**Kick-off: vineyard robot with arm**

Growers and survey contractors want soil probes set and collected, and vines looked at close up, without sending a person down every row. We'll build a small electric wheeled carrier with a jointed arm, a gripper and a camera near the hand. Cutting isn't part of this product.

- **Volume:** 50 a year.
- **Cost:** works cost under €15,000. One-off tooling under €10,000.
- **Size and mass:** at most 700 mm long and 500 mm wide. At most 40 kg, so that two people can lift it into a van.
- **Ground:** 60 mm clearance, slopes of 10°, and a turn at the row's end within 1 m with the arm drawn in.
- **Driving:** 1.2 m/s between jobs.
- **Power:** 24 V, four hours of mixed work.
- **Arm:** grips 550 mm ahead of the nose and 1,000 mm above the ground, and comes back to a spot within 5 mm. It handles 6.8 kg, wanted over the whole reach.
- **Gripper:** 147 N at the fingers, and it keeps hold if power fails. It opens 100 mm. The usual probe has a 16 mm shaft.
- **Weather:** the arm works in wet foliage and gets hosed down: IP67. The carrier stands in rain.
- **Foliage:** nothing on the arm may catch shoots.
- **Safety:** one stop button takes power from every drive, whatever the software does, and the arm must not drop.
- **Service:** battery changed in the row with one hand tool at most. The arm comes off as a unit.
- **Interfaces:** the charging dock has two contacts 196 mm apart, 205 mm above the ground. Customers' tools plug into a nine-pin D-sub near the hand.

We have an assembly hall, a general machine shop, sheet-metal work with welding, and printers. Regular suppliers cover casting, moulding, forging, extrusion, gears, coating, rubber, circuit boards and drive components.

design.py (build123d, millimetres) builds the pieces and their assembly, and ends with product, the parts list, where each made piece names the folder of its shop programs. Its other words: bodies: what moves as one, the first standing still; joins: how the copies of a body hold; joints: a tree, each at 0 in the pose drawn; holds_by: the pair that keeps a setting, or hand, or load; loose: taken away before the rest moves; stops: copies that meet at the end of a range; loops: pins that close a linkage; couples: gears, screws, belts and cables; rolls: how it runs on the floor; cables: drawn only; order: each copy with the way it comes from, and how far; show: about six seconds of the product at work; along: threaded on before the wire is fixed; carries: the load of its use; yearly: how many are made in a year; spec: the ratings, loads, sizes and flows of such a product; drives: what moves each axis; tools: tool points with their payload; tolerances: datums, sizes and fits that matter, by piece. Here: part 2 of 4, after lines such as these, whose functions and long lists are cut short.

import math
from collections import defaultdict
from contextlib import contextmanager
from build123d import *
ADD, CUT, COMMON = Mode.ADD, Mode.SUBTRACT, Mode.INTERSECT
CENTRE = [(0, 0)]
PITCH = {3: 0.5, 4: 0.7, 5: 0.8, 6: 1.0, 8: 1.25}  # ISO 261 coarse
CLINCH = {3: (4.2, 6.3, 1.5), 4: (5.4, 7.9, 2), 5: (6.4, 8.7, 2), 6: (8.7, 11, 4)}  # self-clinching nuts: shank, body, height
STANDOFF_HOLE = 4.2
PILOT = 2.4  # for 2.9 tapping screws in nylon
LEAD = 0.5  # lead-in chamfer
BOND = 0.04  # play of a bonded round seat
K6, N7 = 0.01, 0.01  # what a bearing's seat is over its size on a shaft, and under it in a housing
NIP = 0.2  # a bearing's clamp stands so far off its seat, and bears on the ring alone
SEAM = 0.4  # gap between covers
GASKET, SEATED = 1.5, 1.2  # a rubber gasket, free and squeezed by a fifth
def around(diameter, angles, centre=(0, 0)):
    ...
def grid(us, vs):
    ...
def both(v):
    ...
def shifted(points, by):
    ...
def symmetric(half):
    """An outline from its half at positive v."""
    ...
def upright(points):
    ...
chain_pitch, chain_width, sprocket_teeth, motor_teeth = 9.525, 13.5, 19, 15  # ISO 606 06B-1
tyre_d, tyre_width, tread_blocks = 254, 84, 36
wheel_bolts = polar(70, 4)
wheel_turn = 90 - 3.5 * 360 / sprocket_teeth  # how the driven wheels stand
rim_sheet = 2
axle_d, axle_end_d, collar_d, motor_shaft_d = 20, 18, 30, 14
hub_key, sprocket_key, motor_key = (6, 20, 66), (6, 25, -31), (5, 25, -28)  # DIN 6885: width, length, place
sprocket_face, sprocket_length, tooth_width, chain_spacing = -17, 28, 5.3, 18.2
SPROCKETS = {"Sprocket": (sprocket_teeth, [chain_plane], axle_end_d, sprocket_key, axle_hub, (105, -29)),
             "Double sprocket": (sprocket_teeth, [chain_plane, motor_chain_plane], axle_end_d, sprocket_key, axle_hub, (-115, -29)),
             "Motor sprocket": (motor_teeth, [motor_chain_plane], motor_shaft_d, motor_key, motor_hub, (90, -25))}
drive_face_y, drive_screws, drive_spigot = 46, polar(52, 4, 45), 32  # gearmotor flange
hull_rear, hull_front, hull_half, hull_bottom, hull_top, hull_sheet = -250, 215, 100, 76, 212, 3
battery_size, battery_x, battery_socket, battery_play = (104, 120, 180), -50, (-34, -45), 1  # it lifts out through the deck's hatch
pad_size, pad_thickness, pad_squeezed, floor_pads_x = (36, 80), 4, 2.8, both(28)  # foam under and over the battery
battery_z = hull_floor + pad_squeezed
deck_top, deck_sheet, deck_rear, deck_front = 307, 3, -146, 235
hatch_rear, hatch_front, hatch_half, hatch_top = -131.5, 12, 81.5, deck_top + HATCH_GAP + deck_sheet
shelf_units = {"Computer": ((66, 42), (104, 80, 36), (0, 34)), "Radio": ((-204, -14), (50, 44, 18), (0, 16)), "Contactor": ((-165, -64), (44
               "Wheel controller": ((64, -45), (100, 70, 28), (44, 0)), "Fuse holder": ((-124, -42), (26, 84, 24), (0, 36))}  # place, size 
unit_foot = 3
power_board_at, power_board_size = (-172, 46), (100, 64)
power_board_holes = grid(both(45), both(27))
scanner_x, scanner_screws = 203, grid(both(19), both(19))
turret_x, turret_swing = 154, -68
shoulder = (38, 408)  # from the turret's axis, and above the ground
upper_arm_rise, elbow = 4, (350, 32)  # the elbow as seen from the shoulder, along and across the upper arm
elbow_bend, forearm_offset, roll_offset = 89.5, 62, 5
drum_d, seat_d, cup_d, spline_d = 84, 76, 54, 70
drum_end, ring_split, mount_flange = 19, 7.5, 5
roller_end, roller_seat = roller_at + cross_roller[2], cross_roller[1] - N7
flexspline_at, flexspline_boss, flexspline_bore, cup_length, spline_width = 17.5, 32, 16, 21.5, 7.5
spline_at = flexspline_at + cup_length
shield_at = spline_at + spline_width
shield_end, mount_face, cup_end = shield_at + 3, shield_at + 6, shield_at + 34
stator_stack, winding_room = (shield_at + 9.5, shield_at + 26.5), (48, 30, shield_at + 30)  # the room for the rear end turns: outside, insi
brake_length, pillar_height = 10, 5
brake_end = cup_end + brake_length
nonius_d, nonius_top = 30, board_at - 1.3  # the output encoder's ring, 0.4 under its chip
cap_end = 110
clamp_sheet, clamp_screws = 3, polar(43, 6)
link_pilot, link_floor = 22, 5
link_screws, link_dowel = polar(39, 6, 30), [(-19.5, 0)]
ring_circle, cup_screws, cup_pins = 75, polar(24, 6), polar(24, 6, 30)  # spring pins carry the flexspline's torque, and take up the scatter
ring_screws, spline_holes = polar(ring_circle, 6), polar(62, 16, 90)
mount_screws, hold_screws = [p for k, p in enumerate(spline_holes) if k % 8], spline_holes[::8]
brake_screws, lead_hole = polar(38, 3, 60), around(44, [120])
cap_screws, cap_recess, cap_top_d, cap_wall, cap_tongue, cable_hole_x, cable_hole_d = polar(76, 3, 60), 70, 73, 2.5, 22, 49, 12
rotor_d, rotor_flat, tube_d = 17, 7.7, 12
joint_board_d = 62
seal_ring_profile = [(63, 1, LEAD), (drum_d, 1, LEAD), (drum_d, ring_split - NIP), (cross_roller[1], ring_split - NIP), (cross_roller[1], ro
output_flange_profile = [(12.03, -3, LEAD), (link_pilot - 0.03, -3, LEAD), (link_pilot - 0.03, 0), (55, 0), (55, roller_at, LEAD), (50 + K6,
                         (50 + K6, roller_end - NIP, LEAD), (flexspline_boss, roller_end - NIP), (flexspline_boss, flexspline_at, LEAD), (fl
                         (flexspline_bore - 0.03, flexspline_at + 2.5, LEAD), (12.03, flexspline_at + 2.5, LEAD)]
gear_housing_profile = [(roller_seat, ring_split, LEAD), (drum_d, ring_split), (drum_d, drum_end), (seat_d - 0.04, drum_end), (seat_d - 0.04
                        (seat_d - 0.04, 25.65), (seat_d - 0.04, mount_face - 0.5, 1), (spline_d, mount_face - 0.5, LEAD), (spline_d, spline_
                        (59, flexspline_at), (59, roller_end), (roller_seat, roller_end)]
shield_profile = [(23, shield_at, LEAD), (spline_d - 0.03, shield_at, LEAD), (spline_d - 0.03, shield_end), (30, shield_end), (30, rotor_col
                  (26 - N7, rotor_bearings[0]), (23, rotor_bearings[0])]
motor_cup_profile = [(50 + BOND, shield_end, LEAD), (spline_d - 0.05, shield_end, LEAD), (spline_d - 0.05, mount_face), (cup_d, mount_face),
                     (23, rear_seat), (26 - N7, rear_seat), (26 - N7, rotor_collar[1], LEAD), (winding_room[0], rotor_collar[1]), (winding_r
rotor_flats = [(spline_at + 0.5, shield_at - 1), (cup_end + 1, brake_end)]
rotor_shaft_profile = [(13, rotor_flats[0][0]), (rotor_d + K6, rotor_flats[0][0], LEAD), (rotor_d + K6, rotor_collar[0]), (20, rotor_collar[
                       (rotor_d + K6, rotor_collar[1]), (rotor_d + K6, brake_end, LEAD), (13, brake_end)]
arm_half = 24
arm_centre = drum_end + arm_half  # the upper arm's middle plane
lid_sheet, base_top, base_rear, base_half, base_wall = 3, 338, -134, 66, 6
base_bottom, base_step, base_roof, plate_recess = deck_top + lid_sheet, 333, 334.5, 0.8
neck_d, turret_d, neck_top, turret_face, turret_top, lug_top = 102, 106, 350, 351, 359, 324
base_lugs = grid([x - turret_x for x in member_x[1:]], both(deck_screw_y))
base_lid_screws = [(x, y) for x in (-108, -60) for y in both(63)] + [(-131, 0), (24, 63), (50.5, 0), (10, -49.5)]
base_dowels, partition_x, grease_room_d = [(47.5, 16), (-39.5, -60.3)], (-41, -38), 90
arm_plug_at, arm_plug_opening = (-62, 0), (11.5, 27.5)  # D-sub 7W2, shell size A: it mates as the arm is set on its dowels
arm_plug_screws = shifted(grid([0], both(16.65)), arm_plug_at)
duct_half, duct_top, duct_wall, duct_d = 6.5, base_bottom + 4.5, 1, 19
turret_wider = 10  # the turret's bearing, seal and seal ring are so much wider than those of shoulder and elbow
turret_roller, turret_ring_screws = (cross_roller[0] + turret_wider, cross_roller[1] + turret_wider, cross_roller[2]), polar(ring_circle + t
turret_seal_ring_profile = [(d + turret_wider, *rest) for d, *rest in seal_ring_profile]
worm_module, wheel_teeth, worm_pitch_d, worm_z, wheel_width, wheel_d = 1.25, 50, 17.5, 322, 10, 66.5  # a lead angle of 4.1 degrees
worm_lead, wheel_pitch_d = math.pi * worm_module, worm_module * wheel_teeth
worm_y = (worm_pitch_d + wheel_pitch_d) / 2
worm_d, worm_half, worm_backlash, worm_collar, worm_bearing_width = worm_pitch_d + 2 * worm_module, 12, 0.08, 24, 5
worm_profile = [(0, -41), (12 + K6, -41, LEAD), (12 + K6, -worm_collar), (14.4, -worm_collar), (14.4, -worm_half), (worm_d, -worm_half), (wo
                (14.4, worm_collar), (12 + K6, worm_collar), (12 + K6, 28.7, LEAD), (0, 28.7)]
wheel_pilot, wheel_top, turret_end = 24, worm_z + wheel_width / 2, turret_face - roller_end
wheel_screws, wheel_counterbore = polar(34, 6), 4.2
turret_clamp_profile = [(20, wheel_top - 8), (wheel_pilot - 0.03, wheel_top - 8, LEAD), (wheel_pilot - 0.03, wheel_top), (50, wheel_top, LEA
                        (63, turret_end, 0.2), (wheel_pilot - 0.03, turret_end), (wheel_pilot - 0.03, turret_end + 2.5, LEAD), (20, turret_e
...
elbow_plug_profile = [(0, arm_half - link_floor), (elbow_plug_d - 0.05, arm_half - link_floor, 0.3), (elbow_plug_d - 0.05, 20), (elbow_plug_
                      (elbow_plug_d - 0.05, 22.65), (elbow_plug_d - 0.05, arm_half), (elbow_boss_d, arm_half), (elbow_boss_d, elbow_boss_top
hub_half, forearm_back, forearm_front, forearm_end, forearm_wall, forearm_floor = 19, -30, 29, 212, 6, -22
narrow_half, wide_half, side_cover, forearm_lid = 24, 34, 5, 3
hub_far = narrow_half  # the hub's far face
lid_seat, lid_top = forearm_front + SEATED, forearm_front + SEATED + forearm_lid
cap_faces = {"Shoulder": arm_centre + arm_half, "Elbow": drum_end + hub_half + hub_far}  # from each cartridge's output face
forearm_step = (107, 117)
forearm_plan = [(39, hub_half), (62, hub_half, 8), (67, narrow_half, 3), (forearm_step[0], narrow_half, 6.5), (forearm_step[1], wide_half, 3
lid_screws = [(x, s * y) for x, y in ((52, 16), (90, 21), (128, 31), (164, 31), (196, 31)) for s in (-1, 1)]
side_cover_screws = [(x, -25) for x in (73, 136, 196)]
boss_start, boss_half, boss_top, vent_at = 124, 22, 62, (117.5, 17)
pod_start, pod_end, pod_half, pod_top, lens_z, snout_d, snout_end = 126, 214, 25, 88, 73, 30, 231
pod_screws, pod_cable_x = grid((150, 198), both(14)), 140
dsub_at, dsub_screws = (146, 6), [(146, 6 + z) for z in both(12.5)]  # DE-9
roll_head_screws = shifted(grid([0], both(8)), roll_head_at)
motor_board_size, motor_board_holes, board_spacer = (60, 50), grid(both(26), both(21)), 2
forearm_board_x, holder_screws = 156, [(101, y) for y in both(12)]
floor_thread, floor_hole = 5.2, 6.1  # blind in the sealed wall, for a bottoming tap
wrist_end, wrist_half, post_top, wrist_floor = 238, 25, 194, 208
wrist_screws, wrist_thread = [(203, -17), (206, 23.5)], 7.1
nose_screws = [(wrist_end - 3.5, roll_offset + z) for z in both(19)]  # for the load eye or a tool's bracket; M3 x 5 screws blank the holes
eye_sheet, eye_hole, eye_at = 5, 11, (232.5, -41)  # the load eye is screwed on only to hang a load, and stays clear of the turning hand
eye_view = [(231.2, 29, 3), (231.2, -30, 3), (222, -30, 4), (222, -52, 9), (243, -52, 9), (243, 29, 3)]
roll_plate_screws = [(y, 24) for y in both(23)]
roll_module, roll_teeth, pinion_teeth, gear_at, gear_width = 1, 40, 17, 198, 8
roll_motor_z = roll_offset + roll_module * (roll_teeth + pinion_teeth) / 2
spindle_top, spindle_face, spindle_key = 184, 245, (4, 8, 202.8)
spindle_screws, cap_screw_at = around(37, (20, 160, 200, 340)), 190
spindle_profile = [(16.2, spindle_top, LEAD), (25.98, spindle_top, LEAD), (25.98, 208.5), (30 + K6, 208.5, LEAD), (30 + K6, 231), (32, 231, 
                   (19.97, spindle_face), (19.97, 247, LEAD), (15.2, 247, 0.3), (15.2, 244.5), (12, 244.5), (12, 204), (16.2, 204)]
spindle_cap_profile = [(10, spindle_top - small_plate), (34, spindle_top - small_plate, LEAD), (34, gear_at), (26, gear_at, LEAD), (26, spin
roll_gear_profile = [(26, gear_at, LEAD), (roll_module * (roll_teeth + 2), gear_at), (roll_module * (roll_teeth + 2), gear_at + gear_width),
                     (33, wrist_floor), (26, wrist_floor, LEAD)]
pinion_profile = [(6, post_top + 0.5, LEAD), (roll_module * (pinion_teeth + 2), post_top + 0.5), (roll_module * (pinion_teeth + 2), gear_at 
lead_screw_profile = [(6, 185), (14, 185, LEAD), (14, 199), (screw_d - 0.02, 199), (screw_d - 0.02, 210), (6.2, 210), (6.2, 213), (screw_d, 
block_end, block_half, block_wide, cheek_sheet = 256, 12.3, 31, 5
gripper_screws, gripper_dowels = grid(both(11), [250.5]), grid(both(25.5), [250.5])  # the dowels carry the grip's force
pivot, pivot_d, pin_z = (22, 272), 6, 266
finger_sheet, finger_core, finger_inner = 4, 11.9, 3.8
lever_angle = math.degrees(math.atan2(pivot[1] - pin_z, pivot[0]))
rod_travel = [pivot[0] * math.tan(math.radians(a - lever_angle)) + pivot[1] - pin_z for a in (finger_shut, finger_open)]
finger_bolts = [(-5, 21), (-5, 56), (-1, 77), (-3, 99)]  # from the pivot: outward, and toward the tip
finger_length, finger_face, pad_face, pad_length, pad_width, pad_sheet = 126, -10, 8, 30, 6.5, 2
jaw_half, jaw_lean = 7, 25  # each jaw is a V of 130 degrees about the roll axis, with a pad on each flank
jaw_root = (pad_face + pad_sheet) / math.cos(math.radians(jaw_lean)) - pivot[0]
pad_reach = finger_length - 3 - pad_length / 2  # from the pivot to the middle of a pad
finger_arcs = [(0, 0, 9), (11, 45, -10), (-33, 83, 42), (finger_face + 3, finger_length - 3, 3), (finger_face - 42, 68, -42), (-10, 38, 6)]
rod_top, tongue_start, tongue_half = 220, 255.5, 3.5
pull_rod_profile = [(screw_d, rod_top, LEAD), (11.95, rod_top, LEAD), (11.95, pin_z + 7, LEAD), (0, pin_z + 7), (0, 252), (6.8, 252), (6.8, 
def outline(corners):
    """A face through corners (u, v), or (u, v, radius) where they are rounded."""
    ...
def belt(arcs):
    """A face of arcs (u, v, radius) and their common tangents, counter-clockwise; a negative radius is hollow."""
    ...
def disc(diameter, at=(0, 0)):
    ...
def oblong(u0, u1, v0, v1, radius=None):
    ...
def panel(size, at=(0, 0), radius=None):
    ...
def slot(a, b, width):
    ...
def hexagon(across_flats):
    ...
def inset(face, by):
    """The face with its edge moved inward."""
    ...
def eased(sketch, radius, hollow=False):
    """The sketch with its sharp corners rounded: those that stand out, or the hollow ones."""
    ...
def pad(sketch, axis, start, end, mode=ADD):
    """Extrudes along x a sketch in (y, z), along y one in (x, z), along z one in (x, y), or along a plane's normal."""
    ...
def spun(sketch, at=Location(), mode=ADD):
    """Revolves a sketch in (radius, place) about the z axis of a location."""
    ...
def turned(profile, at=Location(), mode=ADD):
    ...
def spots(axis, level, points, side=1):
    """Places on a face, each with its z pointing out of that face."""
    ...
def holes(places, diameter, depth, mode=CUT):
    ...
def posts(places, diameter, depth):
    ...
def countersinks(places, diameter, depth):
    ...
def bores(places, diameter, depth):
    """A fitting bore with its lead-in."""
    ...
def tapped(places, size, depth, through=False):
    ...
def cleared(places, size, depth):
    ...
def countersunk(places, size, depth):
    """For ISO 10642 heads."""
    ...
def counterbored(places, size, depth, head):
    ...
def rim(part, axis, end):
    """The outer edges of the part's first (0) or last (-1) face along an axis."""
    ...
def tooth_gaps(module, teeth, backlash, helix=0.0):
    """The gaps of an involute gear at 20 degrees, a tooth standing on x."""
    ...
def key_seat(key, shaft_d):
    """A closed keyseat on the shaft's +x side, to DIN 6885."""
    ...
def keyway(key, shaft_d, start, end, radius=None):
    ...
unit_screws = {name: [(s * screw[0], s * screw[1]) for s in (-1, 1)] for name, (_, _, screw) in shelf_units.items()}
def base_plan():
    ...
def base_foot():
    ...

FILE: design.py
def make_base_housing():
    with BuildPart() as part:
        pad(inset(base_plan(), 1), "z", base_bottom, base_top)
        chamfer(rim(part, Axis.Z, -1), 2)
        pad(base_plan(), "z", base_bottom, base_step)
        pad(base_foot(), "z", base_bottom, lug_top)
        pad(disc(neck_d), "z", lug_top, neck_top)
        inner = base_half - base_wall
        gear_room = outline([(partition_x[1], -inner, 6.5), (-22, -inner, 6.5), (-8, -20), (36, 20), (36, inner, 6.5), (partition_x[1], inner)])
        gear_room += disc(grease_room_d) & oblong(partition_x[1], inner, *both(inner))
        board_room = outline([(base_rear + base_wall, -inner, 6.5), (partition_x[0], -inner, 6.5), (partition_x[0], inner), (base_rear + base_wall, inner, 6.5)])
        pad(gear_room + board_room + oblong(*partition_x, worm_y - carrier_inner - 0.5, inner), "z", base_bottom, base_roof, CUT)  # the wall and the worm's carrier keep the grease in
        pad(oblong(partition_x[0] - 1, partition_x[1] + 1, *both(duct_half + 0.3)), "z", base_bottom, duct_top + 0.2, CUT)
        pad(oblong(partition_x[0] - 1, partition_x[1] + 1, encoder_head_at[1] - 2.2, encoder_head_at[1] + 2.2), "z", base_bottom, base_bottom + 2.5, CUT)  # for the encoder's lead
        bores(spots("z", neck_top, CENTRE), drum_d + turret_wider + 0.4, neck_top - turret_face + ring_split)
        bores(spots("z", turret_face - ring_split, CENTRE), turret_roller[1] - N7, roller_end - ring_split)
        holes(spots("z", neck_top, CENTRE), turret_roller[1] - 7, 20)
        tapped(spots("z", turret_face - ring_split, turret_ring_screws), 3, 6.3)
        holes(spots("z", base_bottom, base_dowels, -1), 5, 7)
        pad(oblong(-116, -66, *both(40), 4.2), "z", base_top - plate_recess, base_top, CUT)  # rating plate's recess
        cleared(spots("z", lug_top, base_lugs), 6, lug_top - base_bottom)
        tapped(spots("z", base_bottom, base_lid_screws, -1), 3, 6)
        cleared(spots("y", base_half, shifted(carrier_screws, (0, worm_z))), 4, base_wall)
    return part.part


def make_base_lid():
    with BuildPart() as part:
        pad(base_foot(), "z", deck_top, base_bottom)
        cleared(spots("z", base_bottom, base_lugs), 6, lid_sheet)
        countersunk(spots("z", deck_top, base_lid_screws + encoder_head_screws + arm_plug_screws, -1), 3, lid_sheet)
        holes(spots("z", base_bottom, shifted(turret_board_holes, turret_board_at)), STANDOFF_HOLE, lid_sheet)
        holes(spots("z", base_bottom, base_dowels), 5.5, lid_sheet)
        pad(panel(arm_plug_opening, arm_plug_at, 2), "z", deck_top, base_bottom, CUT)
    return part.part


def make_cable_duct():  # leads the arm's cables under the worm wheel and out of its grease
    with BuildPart() as part:
        pad(oblong(partition_x[0] - 2, 0, *both(duct_half)), "z", base_bottom, duct_top)
        pad(disc(duct_d), "z", base_bottom, wheel_top)
        pad(oblong(partition_x[0] - 2, 0, *both(duct_half - 2)), "z", base_bottom, duct_top - duct_wall, CUT)
        pad(disc(duct_d - 2 * duct_wall), "z", base_bottom, wheel_top, CUT)
    return part.part


def make_worm_carrier():  # about the worm's axis, which lies along x
    with BuildPart() as part:
        pad(oblong(carrier_rear, carrier_front, -carrier_inner, carrier_outer), "z", *both(carrier_half))
        pad(disc(wheel_d + 2, (0, -worm_y)) + oblong(-18.5, 18.5, -20, -5.5, 4.2), "z", *both(carrier_half), CUT)
        bores(spots("x", carrier_front, CENTRE), 21 - N7, 2 * carrier_front)  # two 71801 angular-contact bearings, face to face
        holes(spots("x", carrier_rear, CENTRE, -1), 18, 20)
        tapped(spots("x", carrier_rear, carrier_end_screws, -1), 3, 6)
        tapped(spots("x", carrier_front, cover_screws), 3, 6)
        tapped(spots("y", carrier_outer, carrier_screws), 4, carrier_outer - 3, through=True)
    return part.part


def make_worm_shim():  # slid in behind the carrier once the worm is in mesh, with foils to set the backlash
    with BuildPart() as part:
        pad(oblong(-16, 24, *both(carrier_half), 2), "z", 0, shim_sheet)
        cleared(spots("z", shim_sheet, carrier_screws), 4, shim_sheet)
    return part.part


def make_worm_cover():
    with BuildPart() as part:
        pad(panel((31, 2 * carrier_half), radius=2), "z", 0, small_plate)
        holes(spots("z", small_plate, CENTRE), 18, small_plate)
        cleared(spots("z", small_plate, cover_screws), 3, small_plate)
    return part.part


def make_worm_motor_plate():
    with BuildPart() as part:
        pad(panel((31, 2 * carrier_half), radius=2), "z", 0, small_plate)
        holes(spots("z", small_plate, CENTRE), 10.2, small_plate)
        cleared(spots("z", small_plate, carrier_end_screws), 3, small_plate)
        countersunk(spots("z", small_plate, upright(small_motor_screws)), 3, small_plate)
    return part.part


def make_turret_clamp():  # holds the bearing's inner ring and centres the worm wheel
    with BuildPart() as part:
        turned(turret_clamp_profile)
        cleared(spots("z", turret_end, wheel_screws), 4, turret_end - wheel_top)
    return part.part


def make_turret_seal_ring():
    return seal_ring(turret_seal_ring_profile, turret_ring_screws)


def make_turret_disc():
    with BuildPart() as part:
        turned(turret_profile)
        tapped(spots("z", turret_end + NIP, wheel_screws, -1), 4, 10)
        counterbored(spots("z", turret_end, hub_screws, -1), 4, 22, 12)
        countersunk(spots("z", turret_face, foot_screws, -1), 5, 8)
        holes(spots("z", turret_top, foot_dowels), 4, 5.5)
    return part.part


def cheek_view():
    return belt([(*shoulder, cheek_r), cheek_tail])


cheek_floor = cheek_y[1] - link_floor
cheek_cable_way = (Vector(cheek_cable_hole[0], cheek_floor, cheek_cable_hole[1]), Vector(0, 0, turret_top + 2))
cheek_cable_run = cheek_cable_way[0] - cheek_cable_way[1]
cheek_cable_bore = [Plane(cheek_cable_way[0] + cheek_cable_run.normalized() * 14, z_dir=cheek_cable_run).location], 8, cheek_cable_run.length + 12  # place, size and depth


def output_seat(y, at, side):
    """Pilot, dowel and screw holes for a joint's output flange, in a floor whose seating face lies at y."""
    bores(spots("y", y, [at], side), link_pilot, link_floor)
    cleared(spots("y", y, shifted(link_screws, at), side), 5, link_floor)
    holes(spots("y", y, shifted(link_dowel, at), side), 4, link_floor)


def make_cheek():
    saddle = disc(2 * arm_root_r + 3, shoulder)
    with BuildPart() as part:
        pad(cheek_view(), "y", *cheek_y)
        pad(belt([(*shoulder, cheek_r), cheek_tail, (1 - foot_half, turret_top + 1, 1), (foot_half - 1, turret_top + 1, 1)]), "y", -50, cheek_y[1])
        for top, end in ((392, -26), (380, 18)):
            pad(outline([(-foot_half, turret_top, 1), (foot_half - 2, turret_top), (foot_half - 2, top), (8 - foot_half, top), (-foot_half, top - 8)]) - saddle, "y", cheek_y[1], end)
        for x, z in cheek_fins:
            pad(slot((x, turret_top - 5), (x, z), 4.2), "y", -51, -44, CUT)
        pad(belt([(*shoulder, 26), (*cheek_cable_hole, 6)]), "y", cheek_y[0], cheek_floor, CUT)
        output_seat(cheek_y[1], shoulder, 1)
        tapped(spots("y", cheek_y[0], cheek_cover_screws + shoulder_bumper_screws, -1), 3, 7)
        tapped(spots("z", turret_top, foot_screws, -1), 5, 9.3)
        tapped(spots("z", turret_top, hub_screws, -1), 4, 7)
        holes(spots("z", turret_top, foot_dowels, -1), foot_dowel_hole, 5.5)
        holes(spots("z", turret_top, CENTRE, -1), 12, 9)  # the cables' way
        holes(*cheek_cable_bore)
    return part.part


def make_cheek_cover():
    rear = oblong(-60, bumper_split - SEAM, 300, 500)
    with BuildPart() as part:
        pad(cheek_view(), "y", -66, cheek_y[0])
        fillet(rim(part, Axis.Y, 0), 3)
        pad(belt([(*shoulder, 18), (6, 404, 15)]), "y", -70, -65)
        chamfer(rim(part, Axis.Y, 0), 2)
        pad(rear, "y", -80, -50, COMMON)
        pad(disc(60, shoulder), "y", -61.6, cheek_y[0])
        turned([(0, 57), (32, 57), (32, 73, 1), (0, 73)], spots("y", 0, [shoulder], -1)[0])
        pad(belt([(*shoulder, 24), (*cheek_cable_hole, 5)]), "y", -60, cheek_y[0], CUT)
        for k in range(-2, 3):
            pad(oblong(-12, 20, 404.2 + 5 * k, 405.8 + 5 * k), "y", -71, -69, CUT)
        counterbored(spots("y", -66, cheek_cover_screws, -1), 3, 9, 4)
    return part.part


def make_shoulder_bumper():
    with BuildPart() as part:
        section = [(16.3, 62), (16.3, 73), (23, 73, 3), (27, 66, 3), (39, 66, 2), (41, 63.5, 2), (48, 63, 4), (48, 52), (cheek_r + 0.3, 52), (cheek_r + 0.3, 57), (30.4, 57), (30.4, 62)]
        spun(outline(section), spots("y", 0, [shoulder], -1)[0])
        pad(oblong(-60, bumper_split, 300, 500), "y", -80, -50, CUT)
        counterbored(spots("y", -67, shoulder_bumper_screws, -1), 3, 10, 5)
    return part.part


# ================================================================ joint cartridge


def seal_ring(profile, screws):
    with BuildPart() as part:
        turned(profile)
        countersunk(spots("z", 1, screws, -1), 3, ring_split - 1)
    return part.part


def make_seal_ring():
    return seal_ring(seal_ring_profile, ring_screws)


def make_bearing_clamp():
    with BuildPart() as part:
        pad(disc(54) - disc(flexspline_boss + 0.4), "z", roller_end, roller_end + clamp_sheet)
        countersunk(spots("z", roller_end + clamp_sheet, clamp_screws), 3, clamp_sheet)
    return part.part


def make_output_flange():
    with BuildPart() as part:
        turned(output_flange_profile)
        tapped(spots("z", 0, link_screws, -1), 5, 8.5)
        holes(spots("z", 0, link_dowel, -1), 4, 5.5)
        tapped(spots("z", roller_end - NIP, clamp_screws), 3, 5.6)
        tapped(spots("z", flexspline_at, cup_screws), 4, 8.2)
        holes(spots("z", flexspline_at, cup_pins), 4, 7.5)
    return part.part


def make_gear_housing():
    with BuildPart() as part:
        turned(gear_housing_profile)  # with a groove for a 72 x 2 O-ring
        tapped(spots("z", ring_split, ring_screws, -1), 3, 6.5)
        tapped(spots("z", spline_at, spline_holes), 3, 7.5)
    return part.part


def stack_holes(top, depth):
    cleared(spots("z", top, spline_holes), 3, depth)


def make_motor_shield():
    with BuildPart() as part:
        turned(shield_profile)
        stack_holes(shield_end, shield_end - shield_at)
    return part.part


def make_motor_cup():
    with BuildPart() as part:
        turned(motor_cup_profile)
        pad(disc(winding_room[0]) - disc(winding_room[1]), "z", stator_stack[1], winding_room[2], CUT)
        stack_holes(mount_face, mount_face - shield_end)
        tapped(spots("z", cup_end, brake_screws), 3, cup_end - winding_room[2], through=True)
        holes(spots("z", cup_end, lead_hole), 3.5, cup_end - winding_room[2])
    return part.part


def make_rotor_shaft():
    with BuildPart() as part:
        turned(rotor_shaft_profile)
        for start, end in rotor_flats:  # drive the wave generator and the brake's disc
            pad(oblong(rotor_flat, rotor_d, *both(rotor_d)), "z", start, end, CUT)
    return part.part


def make_cable_tube():
    with BuildPart() as part:
        pad(disc(tube_d) - disc(tube_d - 2), "z", 0, nonius_top)
    return part.part


def make_joint_board():
    with BuildPart() as part:
        pad(disc(joint_board_d), "z", 0, 1.6)
        holes(spots("z", 1.6, CENTRE), 11, 1.6)
        holes(spots("z", 1.6, brake_screws), 3.2, 1.6)
    return part.part


def plain_board(size, screws):
    with BuildPart() as part:
        pad(panel(size, radius=2), "z", 0, 1.6)
        holes(spots("z", 1.6, screws), 3.2, 1.6)
    return part.part


def make_motor_board():
    return plain_board(motor_board_size, motor_board_holes)


def make_turret_board():
    return plain_board(turret_board_size, turret_board_holes)


def make_power_board():
    return plain_board(power_board_size, power_board_holes)


def cap_body(base, wall):
    with BuildPart() as part:
        pad(slot((20, 0), (cable_hole_x, 0), cap_tongue - 2 * wall), "z", base, cap_end)
        pad(inset(outline([(0, base - 9), (62, base - 9), (62, base + 9), (36, cap_end - 10), (0, cap_end - 10)]), wall), "y", *both(cap_tongue), COMMON)
        spun(outline([(0, base), (drum_d / 2 - wall, base), (cap_top_d / 2 - wall, cap_end - wall, 8 - wall), (0, cap_end - wall)]))
    return part.part


def joint_cap(face):
    """The blue cap over a cartridge's brake and board, with a tongue over the cable's hole."""
    base = face + SEATED
    with BuildPart() as part:
        add(cap_body(base, 0))
        add(cap_body(base, cap_wall), mode=CUT)
        posts(spots("z", cap_end, cap_screws), 11, cap_end - base)
        add(cap_body(base, 0), mode=COMMON)
        cleared(spots("z", cap_end, cap_screws), 3, cap_end - base)
        for x, y in cap_screws:
            pad(slot((x, y), (1.3 * x, 1.3 * y), 6), "z", face + 5, cap_end, CUT)
    return part.part


def make_shoulder_cap():
    return joint_cap(cap_faces["Shoulder"])


def make_elbow_cap():
    return joint_cap(cap_faces["Elbow"])


def make_cap_gasket():
    outside, inside = (disc(d) + slot((20, 0), (cable_hole_x, 0), width) for d, width in ((drum_d, cap_tongue), (cap_recess - 4, cap_tongue - 6)))
    with BuildPart() as part:
        pad(outside - inside, "z", 0, GASKET)
        holes(spots("z", GASKET, cap_screws), 3.2, GASKET)
    return part.part


def cartridge_mount(seat_y, face_y):
    """In a link's hub: the flange that a cartridge seats on, and the face for its cap."""
    holes(spots("y", seat_y, CENTRE, -1), cup_d + 0.4, mount_flange)
    cleared(spots("y", seat_y, mount_screws, -1), 3, mount_flange)
    holes(spots("y", seat_y, hold_screws, -1), 6.2, mount_flange)  # clock the cartridge by its screw heads
    holes(spots("y", face_y, CENTRE), cap_recess, face_y - seat_y - mount_flange)
    tapped(spots("y", face_y, cap_screws), 3, 6)


# ================================================================ upper arm


def arm_room():
    """The pocket of each half, passing round the bosses of its screws and dowels."""
    tool, boss = 4.2, -7
    low, high = 12 + tool, 65 - tool

    def past(at, z, way):
        return [(at[0] - 12 * way, z, tool), (*at, boss), (at[0] + 12 * way, z, tool)]

    return belt([(49, -3, 6), (*arm_near_screws[1], boss), (74, -4, tool), (92, 5, tool), (*arm_dowels[0], boss), (116, 15, tool), *past(arm_far_screws[1], low, 1),
                 *past(arm_far_screws[3], low, 1), (302, low, tool), (302, 46, tool), (290, high, tool), *past(arm_dowels[1], high, -1), *past(arm_far_screws[2], high, -1),
                 *past(arm_far_screws[0], high - 1, -1)[:2], (138, 58, tool), (95, 74, -33.2), (90, 36.5, tool), (*arm_near_screws[0], boss), (66, 36, tool), (36, 36, tool), (0, 0, -42)])


def arm_half_body(side):
    with BuildPart() as part:
        pad(belt(arm_view), "y", 0, side * arm_half)
        fillet(rim(part, Axis.Y, 0 if side < 0 else -1), 2)
        pad(arm_room(), "y", 0, side * (arm_half - arm_wall), CUT)
        pad(disc(elbow_plug_d - 3, elbow), "y", 0, side * (arm_half - link_floor), CUT)
        pad(slot((295, 38.5), (340, 38.5), 28), "y", 0, side * (arm_half - link_floor - 2), CUT)
        pad(Rot(0, 0, crank_slope) * slot(*grid(crank_band, [crank_band_depth - arm_root_r - 6]), 12), "y", 0, side * crank_band_half, CUT)
    return part.part

def make_upper_arm_near_half():
    with BuildPart() as part:
        add(arm_half_body(-1))
        bores(spots("y", -arm_half, [elbow], -1), elbow_plug_d, link_floor)  # a driver's way to the elbow's screws
        bores(spots("y", -arm_half, CENTRE, -1), seat_d, arm_half)
        for z in arm_grooves:
            pad(slot(*grid(arm_groove_span, [z]), 3.2), "y", -arm_half, 0.8 - arm_half, CUT)
        counterbored(spots("y", -arm_half, arm_near_screws, -1), 4, arm_half, 4.5)
        cleared(spots("y", -arm_half, elbow_bumper_screws, -1), 4, arm_half)
        tapped(spots("y", 0, arm_far_screws), 4, 11.5)
        holes(spots("y", 0, arm_dowels[:1]), arm_dowel_d, arm_dowel_depth)
        pad(slot(*arm_dowel_slot, arm_dowel_d), "y", -arm_dowel_depth, 0, CUT)
    return part.part


def make_upper_arm_far_half():
    with BuildPart() as part:
        add(arm_half_body(1))
        bores(spots("y", 0, CENTRE, -1), seat_d + 0.3, mount_face - arm_centre)
        cartridge_mount(mount_face - arm_centre, arm_half)
        holes(spots("y", arm_half, [(cable_hole_x, 0)]), cable_hole_d, arm_wall)
        output_seat(arm_half, elbow, 1)
        counterbored(spots("y", arm_half, arm_far_screws), 4, arm_half, 4.5)
        tapped(spots("y", 0, arm_near_screws + elbow_bumper_screws, -1), 4, 11.5)
        holes(spots("y", 0, arm_dowels, -1), arm_dowel_d, arm_dowel_depth)
    return part.part


def make_elbow_plug():
    with BuildPart() as part:
        turned(elbow_plug_profile)  # with a groove for a 48 x 2 O-ring; the bumper keeps it in
    return part.part


def make_elbow_bumper():
    inner = elbow_boss_d / 2 + 0.3
    with BuildPart() as part:
        section = [(inner, arm_half), (inner, 32), (24, 32, 3), (27, 29, 3), (drum_d / 2, 29, 7), (drum_d / 2, 0.5 - arm_half), (arm_end_r + 0.6, 0.5 - arm_half), (arm_end_r + 0.6, arm_half)]
        spun(outline(section), spots("y", 0, [elbow], -1)[0])
        pad(outline(shifted([(9, 60), (9, 0), (-8, -14), (-36, -50), (-70, 0), (-70, 60)], elbow)), "y", -40, 40, CUT)
        counterbored(spots("y", -32, elbow_bumper_screws, -1), 4, 8, 6)
        holes(spots("y", -32, elbow_dimple, -1), 4, 2)
    return part.part


# ================================================================ forearm


def side_cover_spots(side, out=0):
    return [spots("y", side * ((wide_half if x > forearm_step[1] else narrow_half) + out), [(x, z)], side)[0] for x, z in side_cover_screws]


def make_forearm():
    inner, narrow = wide_half - forearm_wall, narrow_half - forearm_wall
    with BuildPart() as part:
        pad(eased(disc(drum_d) + oblong(0, forearm_end, forearm_back, forearm_front), 10, hollow=True), "y", -hub_half, hub_far)
        pad(outline(symmetric(forearm_plan)), "z", forearm_back, forearm_front)
        room = [(44, hub_half - forearm_wall, 6.5), (66, hub_half - forearm_wall), (76, narrow, 6.5), (forearm_step[0] + 2, narrow), (forearm_step[1] + 2, inner, 6.5), (forearm_end, inner)]
        pad(outline(symmetric(room)), "z", forearm_floor, forearm_front, CUT)
        pad(oblong(forearm_board_x - 15, forearm_board_x + 21, *both(inner), 6.5), "z", forearm_back + 3, forearm_floor, CUT)
        pad(oblong(120, forearm_end - 22, *both(15), 6.5), "z", forearm_back + 3, forearm_floor, CUT)
        pad(oblong(46, 92, *both(12), 6.5), "z", forearm_back + 3, forearm_floor, CUT)
        bores(spots("y", -hub_half, CENTRE, -1), seat_d, mount_face - drum_end)
        cartridge_mount(mount_face - drum_end - hub_half, hub_far)
        holes(spots("y", hub_far, [(cable_hole_x, 0)]), cable_hole_d, 17)
        tapped(spots("z", forearm_front, lid_screws), 3, 6)
        in_floor = spots("z", forearm_floor, shifted(motor_board_holes, (forearm_board_x, 0)) + holder_screws)
        holes(in_floor, 3 - PITCH[3], floor_hole)
        holes(in_floor, 3, floor_thread)
        for side in (-1, 1):
            countersunk(spots("y", side * wide_half, wrist_screws, side), 4, forearm_wall)
            tapped(side_cover_spots(side), 3, 6.5)
        pad(panel((11.5, 19.5), dsub_at, 3.2), "y", inner, wide_half, CUT)
        tapped(spots("y", wide_half, dsub_screws), 3, forearm_wall, through=True)
        countersunk(spots("y", wide_half, roll_head_screws), 3, forearm_wall)
    return part.part


def make_forearm_lid():
    with BuildPart() as part:
        pad(oblong(boss_start, forearm_end, *both(boss_half), 7), "z", lid_seat, boss_top)
        chamfer(rim(part, Axis.Z, -1), 1)
        pad(outline(symmetric(forearm_plan)), "z", lid_seat, lid_top)
        pad(oblong(boss_start + 2.5, forearm_end - 2.5, *both(boss_half - 2.5), 6.2), "z", lid_seat, boss_top - 3, CUT)
        pad(oblong(56, 112, *both(10), 4.2), "z", lid_top - 1.2, lid_top, CUT)
        cleared(spots("z", lid_top, lid_screws), 3, forearm_lid)
        tapped(spots("z", lid_top, [vent_at]), 6, forearm_lid, through=True)
        cleared(spots("z", boss_top, pod_screws), 3, 3)
        holes(spots("z", boss_top, [(pod_cable_x, 0)]), cable_hole_d, 3)  # the camera's cable
    return part.part


def make_lid_gasket():
    plan = outline(symmetric([corner[:2] for corner in forearm_plan]))
    opening = inset(plan, forearm_wall + 2) + oblong(forearm_end - 20, wrist_floor, *both(wide_half - forearm_wall - 2))
    with BuildPart() as part:
        pad(outline(symmetric(forearm_plan)) - opening, "z", 0, GASKET)
        holes(spots("z", GASKET, lid_screws), 3.2, GASKET)
    return part.part


def side_cover_body(start):
    end = forearm_end
    inner = [(start + 2, narrow_half), (forearm_step[0], narrow_half, 6.5), (forearm_step[1], wide_half, 3), (end, wide_half)]
    outer = [(end, wide_half + 1.5), (end - 5, wide_half + side_cover, 3), (forearm_step[1] - 2, wide_half + side_cover, 4), (forearm_step[0] - 2, narrow_half + side_cover, 4),
             (start + 6, narrow_half + side_cover, 3), (start + 2, narrow_half + 1.5)]
    with BuildPart() as part:
        pad(outline(inner + outer), "z", forearm_back, forearm_front - 1)
        seat = outline(symmetric(inner))
        chamfer([e for k in (0, -1) for e in rim(part, Axis.Z, k) if start + 7 < e.center().X < end - 8 and seat.distance_to((e.center().X, e.center().Y, 0)) > 1], 1.5)
        counterbored(side_cover_spots(1, side_cover), 3, side_cover, 2.6)
    return part.part


def make_far_side_cover():
    with BuildPart() as part:
        add(side_cover_body(62))
        pad(panel((15, 33), dsub_at, 2), "y", wide_half, wide_half + side_cover, CUT)
    return part.part


def make_near_side_cover():
    with BuildPart() as part:
        add(side_cover_body(46))
        mirror(about=Plane.XZ, mode=Mode.REPLACE)
    return part.part


def make_camera_pod():
    lens = spots("x", 0, [(0, lens_z)])[0]
    with BuildPart() as part:
        pad(outline(upright(symmetric([(40, pod_half), (pod_top, pod_half, 15)]))), "x", pod_start, pod_end)
        fillet([e for e in rim(part, Axis.X, 0) if e.center().Z > 41], 11)
        fillet([e for e in rim(part, Axis.X, -1) if e.center().Z > 41], 3)
        pad(outline([(100, 30), (100, 49), (146, 49, 30), (174, boss_top - 3, 30), (pod_end + 1, boss_top - 3), (pod_end + 1, 30)]), "y", *both(30), CUT)
        turned([(0, pod_end - 5), (snout_d, pod_end - 5), (snout_d, snout_end, 1.5), (0, snout_end)], lens)
        skin = outline([(pod_start + 0.7, 30), (pod_end + 1, 30), (pod_end + 1, pod_top - 0.7), (pod_start + 0.7, pod_top - 0.7, 10.3)])
        pad(oblong(pod_start - 1, pod_end - 2, 40, pod_top + 1) - skin, "y", *both(0.4), CUT)  # seam
        pad(oblong(boss_start - 0.3, forearm_end + 3, *both(boss_half + 0.3), 7), "z", 30, boss_top, CUT)
        pad(oblong(pod_start + 7, 186, *both(10.5), 4), "z", boss_top, pod_top - 5, CUT)
        for side in (-1, 1):
            pad(oblong(156, 192, side * 13, side * 21, 3), "z", boss_top, pod_top - 11, CUT)
        holes(spots("x", snout_end, [(0, lens_z)]), 19.2, 50)
        holes(spots("x", snout_end, [(0, lens_z)]), 24.2, 4)
        holes(spots("z", boss_top, pod_screws, -1), PILOT, 9)
    return part.part


def make_slip_ring_holder():
    x = holder_screws[0][0]
    with BuildPart() as part:
        pad(oblong(*both(16), forearm_floor, forearm_floor + 4) + oblong(*both(5), forearm_floor, roll_offset) + disc(17, (0, roll_offset)), "x", x - 5, x + 5)
        holes(spots("x", x + 5, [(0, roll_offset)]), 12.7, 10)
        cleared(spots("z", forearm_floor + 4, holder_screws), 3, 4)
    return part.part


def make_wrist_block():
    inner, axis = wide_half - forearm_wall - 0.05, [(0, roll_offset)]
    nose = oblong(*both(wrist_half), roll_offset - wrist_half, roll_offset + wrist_half, 3)
    with BuildPart() as part:
        root = oblong(*both(wide_half), forearm_back, lid_top, 3)
        pad(root, "x", forearm_end, forearm_end + 2)
        loft([Plane.YZ.offset(forearm_end + 2) * root, Plane.YZ.offset(wrist_end - 7) * nose], ruled=True)
        pad(nose, "x", wrist_end - 7, wrist_end)
        spigot = oblong(*both(inner), forearm_floor, forearm_front, 1)
        pad(spigot, "x", wrist_floor, forearm_end)
        for y, z in grid(both(inner), (forearm_floor, forearm_front)):  # posts for the screws
            pad(spigot & panel((20, 20), (y, z), 2), "x", post_top, wrist_floor)
        bores(spots("x", wrist_end, axis), 42 - N7, 14)  # two 6806 bearings and a seal
        bores(spots("x", wrist_floor, axis, -1), 42 - N7, 7)
        holes(spots("x", wrist_end, axis), 38, 30)
        tapped(spots("x", post_top, roll_plate_screws, -1), 3, 6)
        tapped(spots("y", -wrist_half, nose_screws, -1), 3, 6)
        for side in (-1, 1):
            tapped(spots("y", side * inner, wrist_screws, side), 4, wrist_thread)
    return part.part


def make_load_eye():
    with BuildPart() as part:
        pad(outline(eye_view) - disc(eye_hole, eye_at), "y", -wrist_half - eye_sheet, -wrist_half)
        cleared(spots("y", -wrist_half - eye_sheet, nose_screws, -1), 3, eye_sheet)
    return part.part


def make_roll_motor_plate():
    with BuildPart() as part:
        pad(outline(upright(symmetric([(19.5, 27.5, 2), (28.5, 27.5, 2), (28.5, 18), (roll_motor_z + 13, 9, 3)]))) - disc(36, (0, roll_offset)), "z", 0, small_plate)
        holes(spots("z", small_plate, [(0, roll_motor_z)]), 10.2, small_plate)
        cleared(spots("z", small_plate, roll_plate_screws), 3, small_plate)
        countersunk(spots("z", small_plate, shifted(small_motor_screws, (0, roll_motor_z))), 3, small_plate)
    return part.part


# ================================================================ wrist and gripper

cap_screw_spots = [Rot(0, 0, a) * spots("x", 0, [(0, cap_screw_at)])[0] for a in (0, 120, 240)]
pinion_set_screw = post_top + 3.2


def make_spindle():
    with BuildPart() as part:
        turned(spindle_profile)  # with a gland in its nose for the pull rod's O-ring
        key_seat(spindle_key, 26)
        tapped(spots("z", spindle_face, spindle_screws), 4, 6, through=True)
        tapped([p * Pos(0, 0, 13) for p in cap_screw_spots], 3, 6, through=True)
    return part.part


def make_spindle_cap():
    with BuildPart() as part:
        turned(spindle_cap_profile)
        countersunk(spots("z", spindle_top, small_motor_screws), 3, small_plate)
        cleared([p * Pos(0, 0, 17) for p in cap_screw_spots], 3, 5)
        countersinks([p * Pos(0, 0, 17) for p in cap_screw_spots], 7.6, 2.1)
    return part.part


def make_roll_gear():
    with BuildPart() as part:
        turned(roll_gear_profile)
        pad(Compound(tooth_gaps(roll_module, roll_teeth, 0.08)), "z", gear_at, gear_at + gear_width, CUT)
        keyway(spindle_key, 26, gear_at, wrist_floor, LEAD)
    return part.part


def make_roll_pinion():
    with BuildPart() as part:
        turned(pinion_profile)
        tapped(spots("x", -10, [(0, pinion_set_screw)], -1), 3, 10, through=True)
        pad(Compound(tooth_gaps(roll_module, pinion_teeth, 0.08)), "z", post_top, wrist_floor, CUT)
    return part.part


def make_lead_screw():
    with BuildPart() as part:
        turned(lead_screw_profile)
        tapped(spots("x", 7, [(0, cap_screw_at)]), 3, 7, through=True)
    return part.part


def make_pull_rod():
    with BuildPart() as part:
        turned(pull_rod_profile)
        for side in (-1, 1):
            pad(oblong(*both(7), side * tongue_half, side * 7), "z", tongue_start, pin_z + 7, CUT)
        holes(spots("y", tongue_half, [(0, pin_z)]), pivot_d, 2 * tongue_half)
    return part.part


def make_gripper_block():
    with BuildPart() as part:
        pad(panel((2 * block_wide, 2 * block_half), radius=3), "z", spindle_face, block_end)
        bores(spots("z", spindle_face, CENTRE, -1), 20, 2.5)
        holes(spots("z", block_end, CENTRE), 12.5, 11)
        counterbored(spots("z", block_end, spindle_screws), 4, 11, 4.5)
        for side in (-1, 1):
            tapped(spots("y", side * block_half, gripper_screws, side), 3, 6)
            holes(spots("y", side * block_half, gripper_dowels, side), 4, 5.5)
    return part.part


def make_gripper_cheek():
    with BuildPart() as part:
        view = belt([(-pivot[0] - 2, spindle_face + 7, 7), (pivot[0] + 2, spindle_face + 7, 7), (*pivot, 9.5), (0, 279, 9), (-pivot[0], pivot[1], 9.5)])
        pad(view - slot(*[(0, pin_z + t) for t in rod_travel], pivot_d + 0.3), "z", 0, cheek_sheet)
        holes(spots("z", cheek_sheet, [(x, pivot[1]) for x in both(pivot[0])]), pivot_d, cheek_sheet)
        holes(spots("z", cheek_sheet, gripper_dowels), 4, cheek_sheet)
        cleared(spots("z", cheek_sheet, gripper_screws), 3, cheek_sheet)
    return part.part


def make_finger_plate():
    lever = [around(2 * r, [180 + lever_angle])[0] for r in (21.5, 23, 23.8)]
    with BuildPart() as part:
        pad(belt(finger_arcs + [(-22, 16, -8), (*lever[1], 7.5)]) - slot(lever[0], lever[2], pivot_d + 0.2), "z", 0, finger_sheet)
        holes(spots("z", finger_sheet, CENTRE), 6.03, finger_sheet)
        cleared(spots("z", finger_sheet, finger_bolts), 3, finger_sheet)
    return part.part


def make_finger_core():
    middle, lip = finger_core - finger_inner, jaw_root - jaw_half * math.tan(math.radians(jaw_lean))
    jaw = outline([(finger_face, middle - jaw_half), (finger_face, middle + jaw_half), (lip, middle + jaw_half), (jaw_root, middle), (lip, middle - jaw_half)])
    with BuildPart() as part:
        pad(belt(finger_arcs), "z", 0, finger_core)
        pad(jaw, "y", pad_reach - pad_length / 2, pad_reach + pad_length / 2)
        holes(spots("z", finger_core, CENTRE), pivot_d + 0.5, finger_core)
        cleared(spots("z", finger_core, finger_bolts), 3, finger_core)
    return part.part


def make_finger_pad():
    with BuildPart() as part:
        pad(panel((pad_width, pad_length), radius=1), "z", 0, pad_sheet)
    return part.part


# ================================================================ bought parts


def ring(outer, inner, start, end, mode=ADD):
    pad(disc(outer) - disc(inner) if inner else disc(outer), "z", start, end, mode)


def make_ring(outer, inner, start, end):
    """Washers, spacers, magnet rings and panes."""
    with BuildPart() as part:
        ring(outer, inner, start, end)
    return part.part


def make_round(*profile):
    """A round unit, by the corners of its outside."""
    with BuildPart() as part:
        turned(list(profile))
    return part.part


def make_cap_screw(size, length):  # ISO 4762
    head, key = {3: (5.5, 2.5), 4: (7, 3), 5: (8.5, 4), 6: (10, 5), 8: (13, 6)}[size]
    with BuildPart() as part:
        turned([(0, -length), (size, -length, size / 10), (size, 0), (head, 0), (head, size, size / 12), (0, size)])
        pad(hexagon(key), "z", 0.45 * size, size, CUT)
    return part.part


def make_button_screw(size, length):  # ISO 7380
    head, key = {3: (5.7, 2), 4: (7.6, 2.5), 5: (9.5, 3), 6: (10.5, 4)}[size]
    top = 0.55 * size
    with BuildPart() as part:
        turned([(0, -length), (size, -length, size / 10), (size, 0), (head, 0), (head, 0.15 * top), (0.82 * head, 0.6 * top), (1.25 * key, top), (0, top)])
        pad(hexagon(key), "z", 0.35 * top, top, CUT)
    return part.part


def make_flat_screw(size, length):  # ISO 10642
    with BuildPart() as part:
        turned([(0, -length), (size, -length, size / 10), (size, -0.62 * size), (2.24 * size, 0), (0, 0)])
        pad(hexagon({3: 2, 4: 2.5, 5: 3}[size]), "z", -0.4 * size, 0, CUT)
    return part.part


def make_set_screw(size, length):  # ISO 4026
    with BuildPart() as part:
        turned([(0, -length), (size, -length, size / 10), (size, 0), (0, 0)])
        pad(hexagon(size / 2), "z", -0.4 * length, 0, CUT)
    return part.part


def make_tapping_screw(length):
    with BuildPart() as part:
        turned([(0, -length), (0.6, -length), (2.9, 2.3 - length), (2.9, 0), (5.5, 0), (5.5, 2.4, 1), (0, 2.4)])
        pad(panel((3, 0.7)) + panel((0.7, 3)), "z", 1.1, 2.4, CUT)
    return part.part


def make_shoulder_screw():  # ISO 7379, 6 x 35 with M5
    with BuildPart() as part:
        turned([(0, -44.5), (5, -44.5, 0.5), (5, -35), (5.97, -35, 0.3), (5.97, 0), (10, 0), (10, 4.5, 0.5), (0, 4.5)])
        pad(hexagon(3), "z", 2, 4.5, CUT)
    return part.part


def make_nut(size, across, height, top=0):
    """A hexagon nut, with the collar of a nylon insert up to top."""
    with BuildPart() as part:
        pad(hexagon(across), "z", 0, height)
        if top:
            ring(0.94 * across, 0, height, top)
        ring(size, 0, 0, max(height, top), CUT)
    return part.part


def make_cap_nut():  # DIN 1587 M12
    with BuildPart() as part:
        pad(hexagon(18), "z", 0, 9.6)
        spun(outline([(0, 9), (8.55, 9), (8.55, 24, 8.3), (0, 24)]))
        ring(12, 0, 0, 14.4, CUT)
    return part.part


def make_clinch_nut(size):
    shank, body, height = CLINCH[size]
    return make_round((size, -0.9), (shank, -0.9), (shank, 0), (body, 0), (body, height), (size, height))


def make_dowel(size, length):  # ISO 2338
    return make_round((0, 0), (size, 0, size / 10), (size, length, size / 10), (0, length))


def make_spring_pin():  # ISO 8748, 4 x 10, as fitted; its coils are drawn as one wall
    return make_round((2, 0), (4, 0, 0.4), (4, 10, 0.4), (2, 10))


def make_board_pillar():
    with BuildPart() as part:
        pad(hexagon(5), "z", 0, pillar_height)
        ring(3, 0, -14, 0)
        ring(3, 0, 0.8, pillar_height, CUT)
    return part.part


def make_key(key):  # DIN 6885 A
    width, length, _ = key
    with BuildPart() as part:
        pad(slot(*grid([0], both((length - width) / 2)), width), "x", 0, width)
    return part.part


def make_circlip():  # DIN 471, 20 x 1.2
    with BuildPart() as part:
        pad(disc(25, (-0.6, 0)) + oblong(9, 13.5, *both(5), 1.5) - disc(19) - oblong(0, 15, *both(1.2)), "z", 0, 1.2)
        holes(spots("z", 1.2, grid([11.4], both(3))), 2, 1.2)
    return part.part


def make_inner_ring(bore, outside, width):
    return make_ring(bore + 0.32 * (outside - bore), bore, 0, width)


def make_outer_ring(bore, outside, width):
    track = bore + 0.32 * (outside - bore) + 0.5
    return make_round((track, 0), (outside, 0, 0.3), (outside, width, 0.3), (track, width))


def make_roller_inner(bore, outside, width):
    track = (bore + outside) / 2 - 1
    return make_round((bore, 0, 0.3), (track, 0), (track, width), (bore, width, 0.3))


def make_roller_outer(bore, outside, width):
    track = (bore + outside) / 2
    return make_round((track, 0), (outside, 0, 0.3), (outside, width, 0.3), (track, width))


def make_lip_seal(shaft, outside, width):
    """The lip is drawn 0.2 into its shaft."""
    middle = (shaft + outside) / 2
    return make_round((shaft + 1.5, 0), (outside, 0), (outside, width), (middle + 1, width), (middle + 1, 1.2), (middle - 0.5, 1.2), (shaft + 1.2, width - 0.3), (shaft - 0.4, width - 1))


def make_o_ring(bore, cord):
    with BuildPart() as part:
        Torus((bore + cord) / 2, cord / 2)
    return part.part


def make_tyre():
    """Its beads are drawn 1.2 into the rim's seats. The tube and its valve, which points inboard, are left out"""
    radius, half = tyre_d / 2, tyre_width / 2
    with BuildPart() as part:
        side = [(49, 26), (63, 26.2), (66, 34, 5), (88, half + 1, 45), (radius - 4, half - 5, 17), (radius, 12, 60)]
        spun(outline(symmetric(side)) - outline(symmetric([(54, 18), (88, half - 7, 20), (radius - 10, half - 13, 10)])))
        with Locations(*[(0, 0, z) for z in both(half - 1.2)]):  # a rib round each sidewall
            Torus(99, 1)
        for z in (-20, 0, 20):  # running grooves
            ring(tyre_d + 2, tyre_d - 9 - abs(z) / 5, z - 1.5, z + 1.5, CUT)
        cuts = []
        for k in range(tread_blocks):
            for way in (-1, 1):
                shoulder_cut = outline([(radius - 5.5, way * 20), (radius - 10, way * 31), (radius - 23, way * 39), (radius - 23, way * 45), (radius + 2, way * 45), (radius + 2, way * 20)])
                cuts.append(Rot(0, 0, (k + way / 4) * 360 / tread_blocks) * Solid.extrude(Plane.XZ.offset(-1.7) * shoulder_cut, (0, -3.4, 0)))
                cuts.append(Rot(0, 0, (k - way / 4) * 360 / tread_blocks) * Solid.make_box(6, 3.4, 19, Plane((radius - 4, -1.7, way * 10 - 9.5))))
        add(cuts, mode=CUT)
    return part.part


def make_rim():
    """One pressed half of a split 4 inch rim."""
    with BuildPart() as part:
        outside = [(16.1, 0), (47, 0, 5), (47, 12, 2), (50.2, 15, 2), (50.2, 26, 2), (62.5, 26, 4), (62.5, 33)]
        inside = [(60.5, 33), (60.5, 28, 2), (48.2, 28, 4), (48.2, 16, 1), (45, 13, 3), (45, rim_sheet, 3), (16.1, rim_sheet)]
        spun(outline(outside + inside))
        cleared(spots("z", rim_sheet, wheel_bolts), 8, rim_sheet)
    return part.part


def pitch_radius(teeth):
    return chain_pitch / 2 / math.sin(math.pi / teeth)


def set_screw_spot(name, radius):
    angle, z = SPROCKETS[name][5]
    return [Rot(0, 0, angle) * spots("x", radius, [(0, z)])[0]]


def make_sprocket(name):
    teeth, planes, bore, key, (hub_d, start, end), _ = SPROCKETS[name]
    radius = pitch_radius(teeth)
    gap = belt([(radius, 0, 3.25), (radius + 6, 0, 5.6)])
    toothed = disc(2 * radius + 4) - [Rot(0, 0, k * 360 / teeth) * gap for k in range(teeth)]
    with BuildPart() as part:
        ring(hub_d, 0, start, end)
        for z in planes:
            pad(toothed, "z", z - tooth_width / 2, z + tooth_width / 2)
        ring(bore, 0, start, end, CUT)
        keyway(key, bore, start, end)
        holes(set_screw_spot(name, hub_d / 2), 5, hub_d / 2)
    return part.part


def chain_path(teeth, distance):
    """The rollers of a chain round a driven axle's sprocket and a second one along x, and the angle of a roller on that one."""
    wheels = [(0, sprocket_teeth), (distance, teeth)]
    lean = math.degrees(math.asin((pitch_radius(sprocket_teeth) - pitch_radius(teeth)) / distance))
    wraps = [(90 - lean, 180 + 2 * lean), (270 + lean, 180 - 2 * lean)]
    run = distance * math.cos(math.radians(lean)) / chain_pitch
    rollers, angles, along = [], [], (wheel_turn - wraps[0][0]) * sprocket_teeth / 360 % 1
    for (x, count), (start, wrap) in zip(wheels, wraps):
        angles.append(start + along * 360 / count)
        arc = wrap * count / 360
        while along < arc + run:
            rollers.append((Pos(x, 0) * Rot(0, 0, start + min(along, arc) * 360 / count) * Pos(pitch_radius(count), max(along - arc, 0) * chain_pitch)).position)
            along += 1
        along -= arc + run
    return [(p.X, p.Y) for p in rollers], angles[1]


def make_chain(teeth, distance):
    """Rollers and pins between two rows of plates, drawn taut and without its connecting link"""
    rollers, _ = chain_path(teeth, distance)
    outside, inside = (belt([(0, 0, pitch_radius(sprocket_teeth) + r), (distance, 0, pitch_radius(teeth) + r)]) for r in (4.1, -4.1))
    with BuildPart() as part:
        for side in (-1, 1):
            pad(outside - inside, "z", side * 2.86, side * 5.4)
        posts(spots("z", 2.86, rollers), 6.35, 5.72)
        posts(spots("z", chain_width / 2, rollers), 3.28, chain_width)
    return part.part


def make_cable_bush(outside, length):
    """Its flange lies above z = 0."""
    return make_round((10, 1), (14, 1), (14, 0), (outside, 0), (outside, -length), (10, -length))


def make_wheel_motor():
    with BuildPart() as part:
        turned([(14.2, 2), (drive_spigot, 2), (drive_spigot, 0), (62, 0, 1), (62, -56), (58, -56), (58, -100), (50, -100), (50, -118, 2), (0, -118), (0, -12), (14.2, -12)])
        holes(spots("z", 0, drive_screws), 5, 9)
    return part.part


def make_wheel_motor_shaft():
    """With its key."""
    width, length, place = motor_key
    place += hull_half - drive_face_y
    with BuildPart() as part:
        turned([(0, -11.8), (motor_shaft_d - 0.02, -11.8), (motor_shaft_d - 0.02, 40, LEAD), (0, 40)])
        pad(slot(*grid([0], [place + s for s in both((length - width) / 2)]), width), "x", motor_shaft_d / 2 - 0.6 * width, motor_shaft_d / 2 + 0.4 * width)
    return part.part


def make_small_motor(length=small_motor_length):
    with BuildPart() as part:
        turned([(6.1, 2), (9.95, 2), (9.95, 0), (small_motor_d, 0, 0.3), (small_motor_d, -length, 0.5), (0, -length), (0, -6), (6.1, -6)])
        holes(spots("z", 0, small_motor_screws), 3, 6)
    return part.part


def make_small_motor_shaft():
    with BuildPart() as part:
        turned([(0, -5.9), (5.98, -5.9), (5.98, 12, 0.4), (0, 12)])
        pad(oblong(2.5, 4, *both(3)), "z", 3, 12, CUT)
    return part.part


def thread_half(radius):
    """Half the thickness of the worm's thread."""
    return worm_lead / 4 - (radius - worm_pitch_d / 2) * math.tan(math.radians(20))


def make_worm():
    root, top = worm_pitch_d / 2 - 1.2 * worm_module, worm_d / 2 + 0.5
    gap = outline(symmetric([(r, worm_lead / 2 - thread_half(r)) for r in (root, top)]))
    turn = Solid.sweep(Plane.XZ * gap, Wire([Edge.make_helix(worm_lead, worm_lead, root)]), is_frenet=True)
    with BuildPart() as part:
        turned(worm_profile)
        for k in range(-4, 4):
            add(Pos(0, 0, k * worm_lead) * turn, mode=CUT)
        pad(disc(6) & oblong(-3, 2.52, *both(3)), "z", worm_profile[0][1], -31, CUT)  # takes the gearmotor's flatted shaft
    return part.part


def worm_gap(z):
    """What the worm's thread sweeps of its wheel at a height, the gap standing on x."""
    tip, pitch = worm_d / 2 + 0.2 * worm_module, wheel_pitch_d / 2
    root = worm_y - math.sqrt(tip ** 2 - z ** 2)
    flanks = ([], [])
    for r in (root + (wheel_d / 2 + 0.3 - root) * k / 5 for k in range(6)):
        swept = []
        for angle in (k / 200 for k in range(-100, 101)):
            across = worm_y - r * math.cos(angle)
            if math.hypot(across, z) < tip + 0.001:
                middle = angle - (r * math.sin(angle) - worm_lead * math.atan2(z, across) / math.tau) / pitch
                swept += [middle + side * (thread_half(math.hypot(across, z)) + worm_backlash / 2) / pitch for side in (-1, 1)]
        for flank, angle in zip(flanks, (min(swept), max(swept))):
            flank.append(Vector(r * math.cos(angle), r * math.sin(angle), z))
    return Wire([Edge.make_spline(flanks[0]), Edge.make_line(flanks[0][-1], flanks[1][-1]), Edge.make_spline(flanks[1][::-1]), Edge.make_line(flanks[1][0], flanks[0][0])])


def make_worm_wheel():
    """Throated, so that it bears on the worm along a line."""
    half = wheel_width / 2
    gap = Solid.make_loft([worm_gap(k * (half + 0.3) / 2) for k in range(-2, 3)])
    with BuildPart() as part:
        turned([(wheel_pilot, -half, LEAD), (wheel_d, -half), (wheel_d, half), (wheel_pilot, half, LEAD)])
        Torus(worm_y, worm_pitch_d / 2 - worm_module, mode=CUT)
        add([Rot(0, 0, 90 - turret_swing + (k - 0.25) * 360 / wheel_teeth) * gap for k in range(wheel_teeth)], mode=CUT)
        counterbored(spots("z", -half, wheel_screws, -1), 4, wheel_width, wheel_counterbore)
    return part.part


def flatted_bore():
    return disc(rotor_d + K6 + BOND) & oblong(-rotor_d, rotor_flat + BOND / 2, *both(rotor_d))


def make_flexspline():
    with BuildPart() as part:
        z = flexspline_at
        mouth = shield_at - 0.5
        turned([(flexspline_bore, z), (50, z, 1), (50, mouth), (48.6, mouth), (48.6, z + 0.8, 0.5), (flexspline_boss, z + 0.8), (flexspline_boss, z + 3), (flexspline_bore, z + 3)])
        cleared(spots("z", z + 3, cup_screws), 4, 3)
        holes(spots("z", z + 3, cup_pins), 4.02, 3)
    return part.part


def make_circular_spline():
    with BuildPart() as part:
        ring(spline_d - 0.03, 50.4, spline_at, shield_at)
        stack_holes(shield_at, shield_at - spline_at)
    return part.part


def make_wave_generator():
    with BuildPart() as part:
        pad(disc(48.2) - flatted_bore(), "z", *rotor_flats[0])
        ring(36, 24, rotor_flats[0][1] - 3, rotor_flats[0][1], CUT)
    return part.part


def make_stator():
    start, end = stator_stack
    return make_round((33, start - 4), (47, start - 4), (47, start), (50, start), (50, end), (47, end), (47, end + 3), (33, end + 3), (33, end), (30, end), (30, start), (33, start))


def make_brake():
    with BuildPart() as part:
        ring(50, 24, cup_end, brake_end)
        holes(spots("z", brake_end, around(47, [120])), 7, brake_length)  # a notch for leads
        holes(spots("z", brake_end, brake_screws), 3.2, brake_length)
    return part.part


def make_brake_hub():
    with BuildPart() as part:
        pad(disc(23.6) - flatted_bore(), "z", rotor_flats[1][0], brake_end - 0.5)
    return part.part


def make_box(size, screws=(), thread=4, depth=8):
    """A boxed unit that stands on z = 0, with tapped holes in its bottom."""
    with BuildPart() as part:
        pad(panel(size, radius=2), "z", 0, size[2])
        if screws:
            holes(spots("z", 0, screws, -1), thread, depth)
    return part.part

def make_shelf_unit(name):
    size = shelf_units[name][1]
    with BuildPart() as part:
        add(make_box(size))
        for at in unit_screws[name]:  # its feet
            pad(panel((12, 12), at), "z", unit_foot, size[2], CUT)
        cleared(spots("z", unit_foot, unit_screws[name]), 4, unit_foot)
        row = max(size[:2]) * 0.66
        pad(panel((row, 8) if size[0] >= size[1] else (8, row)), "z", size[2] - 5, size[2], CUT)  # its sockets
    return part.part


def make_battery():
    top, grip = battery_size[2], hatch_top - deck_sheet - pad_squeezed - battery_z
    with BuildPart() as part:
        add(make_box(battery_size))
        pad(panel((12, 22), battery_socket, 2), "z", top, top + 8)  # XT90 socket
        pad(oblong(*both(52), top - 10, grip, 8) - oblong(*both(44), top - 10, grip - 10, 4), "x", *both(12))  # handle
    return part.part


def arm_connector(part_of_pair):
    """A D-sub 7W2 whose flange lies on z = 0, with its nuts and contacts above and its mating part below."""
    nuts = spots("z", 4.5, grid([0], both(arm_plug_screws[1][1] - arm_plug_at[1])))
    with BuildPart() as part:
        pad(panel((12.5, 39.1), radius=1), "z", 0, 1)
        pad(panel((10, 26), radius=2), "z", 1, 8)
        pad(part_of_pair, "z", -5.9, 0)
        posts(nuts, 5.5, 3.5)
        holes(nuts, 3, 4.5)
    return part.part


def make_arm_plug():
    return arm_connector(panel((9.2, 26), radius=2.6) - panel((8.4, 25.2), radius=2.2))


def make_arm_socket():
    return arm_connector(panel((7.9, 24.7), radius=2.2))


def make_scanner():
    with BuildPart() as part:
        pad(panel((46, 46), radius=3), "z", -26, 0)
        turned([(0, 0), (40, 0), (40, 22, 2), (0, 22)])
        holes(spots("z", 0, scanner_screws), 3, 6)
    return part.part


def make_front_camera():
    with BuildPart() as part:
        add(make_box((38, 30, 16), grid(both(15), [0]), 3, 6))
        ring(14, 0, -11, 0)
    return part.part
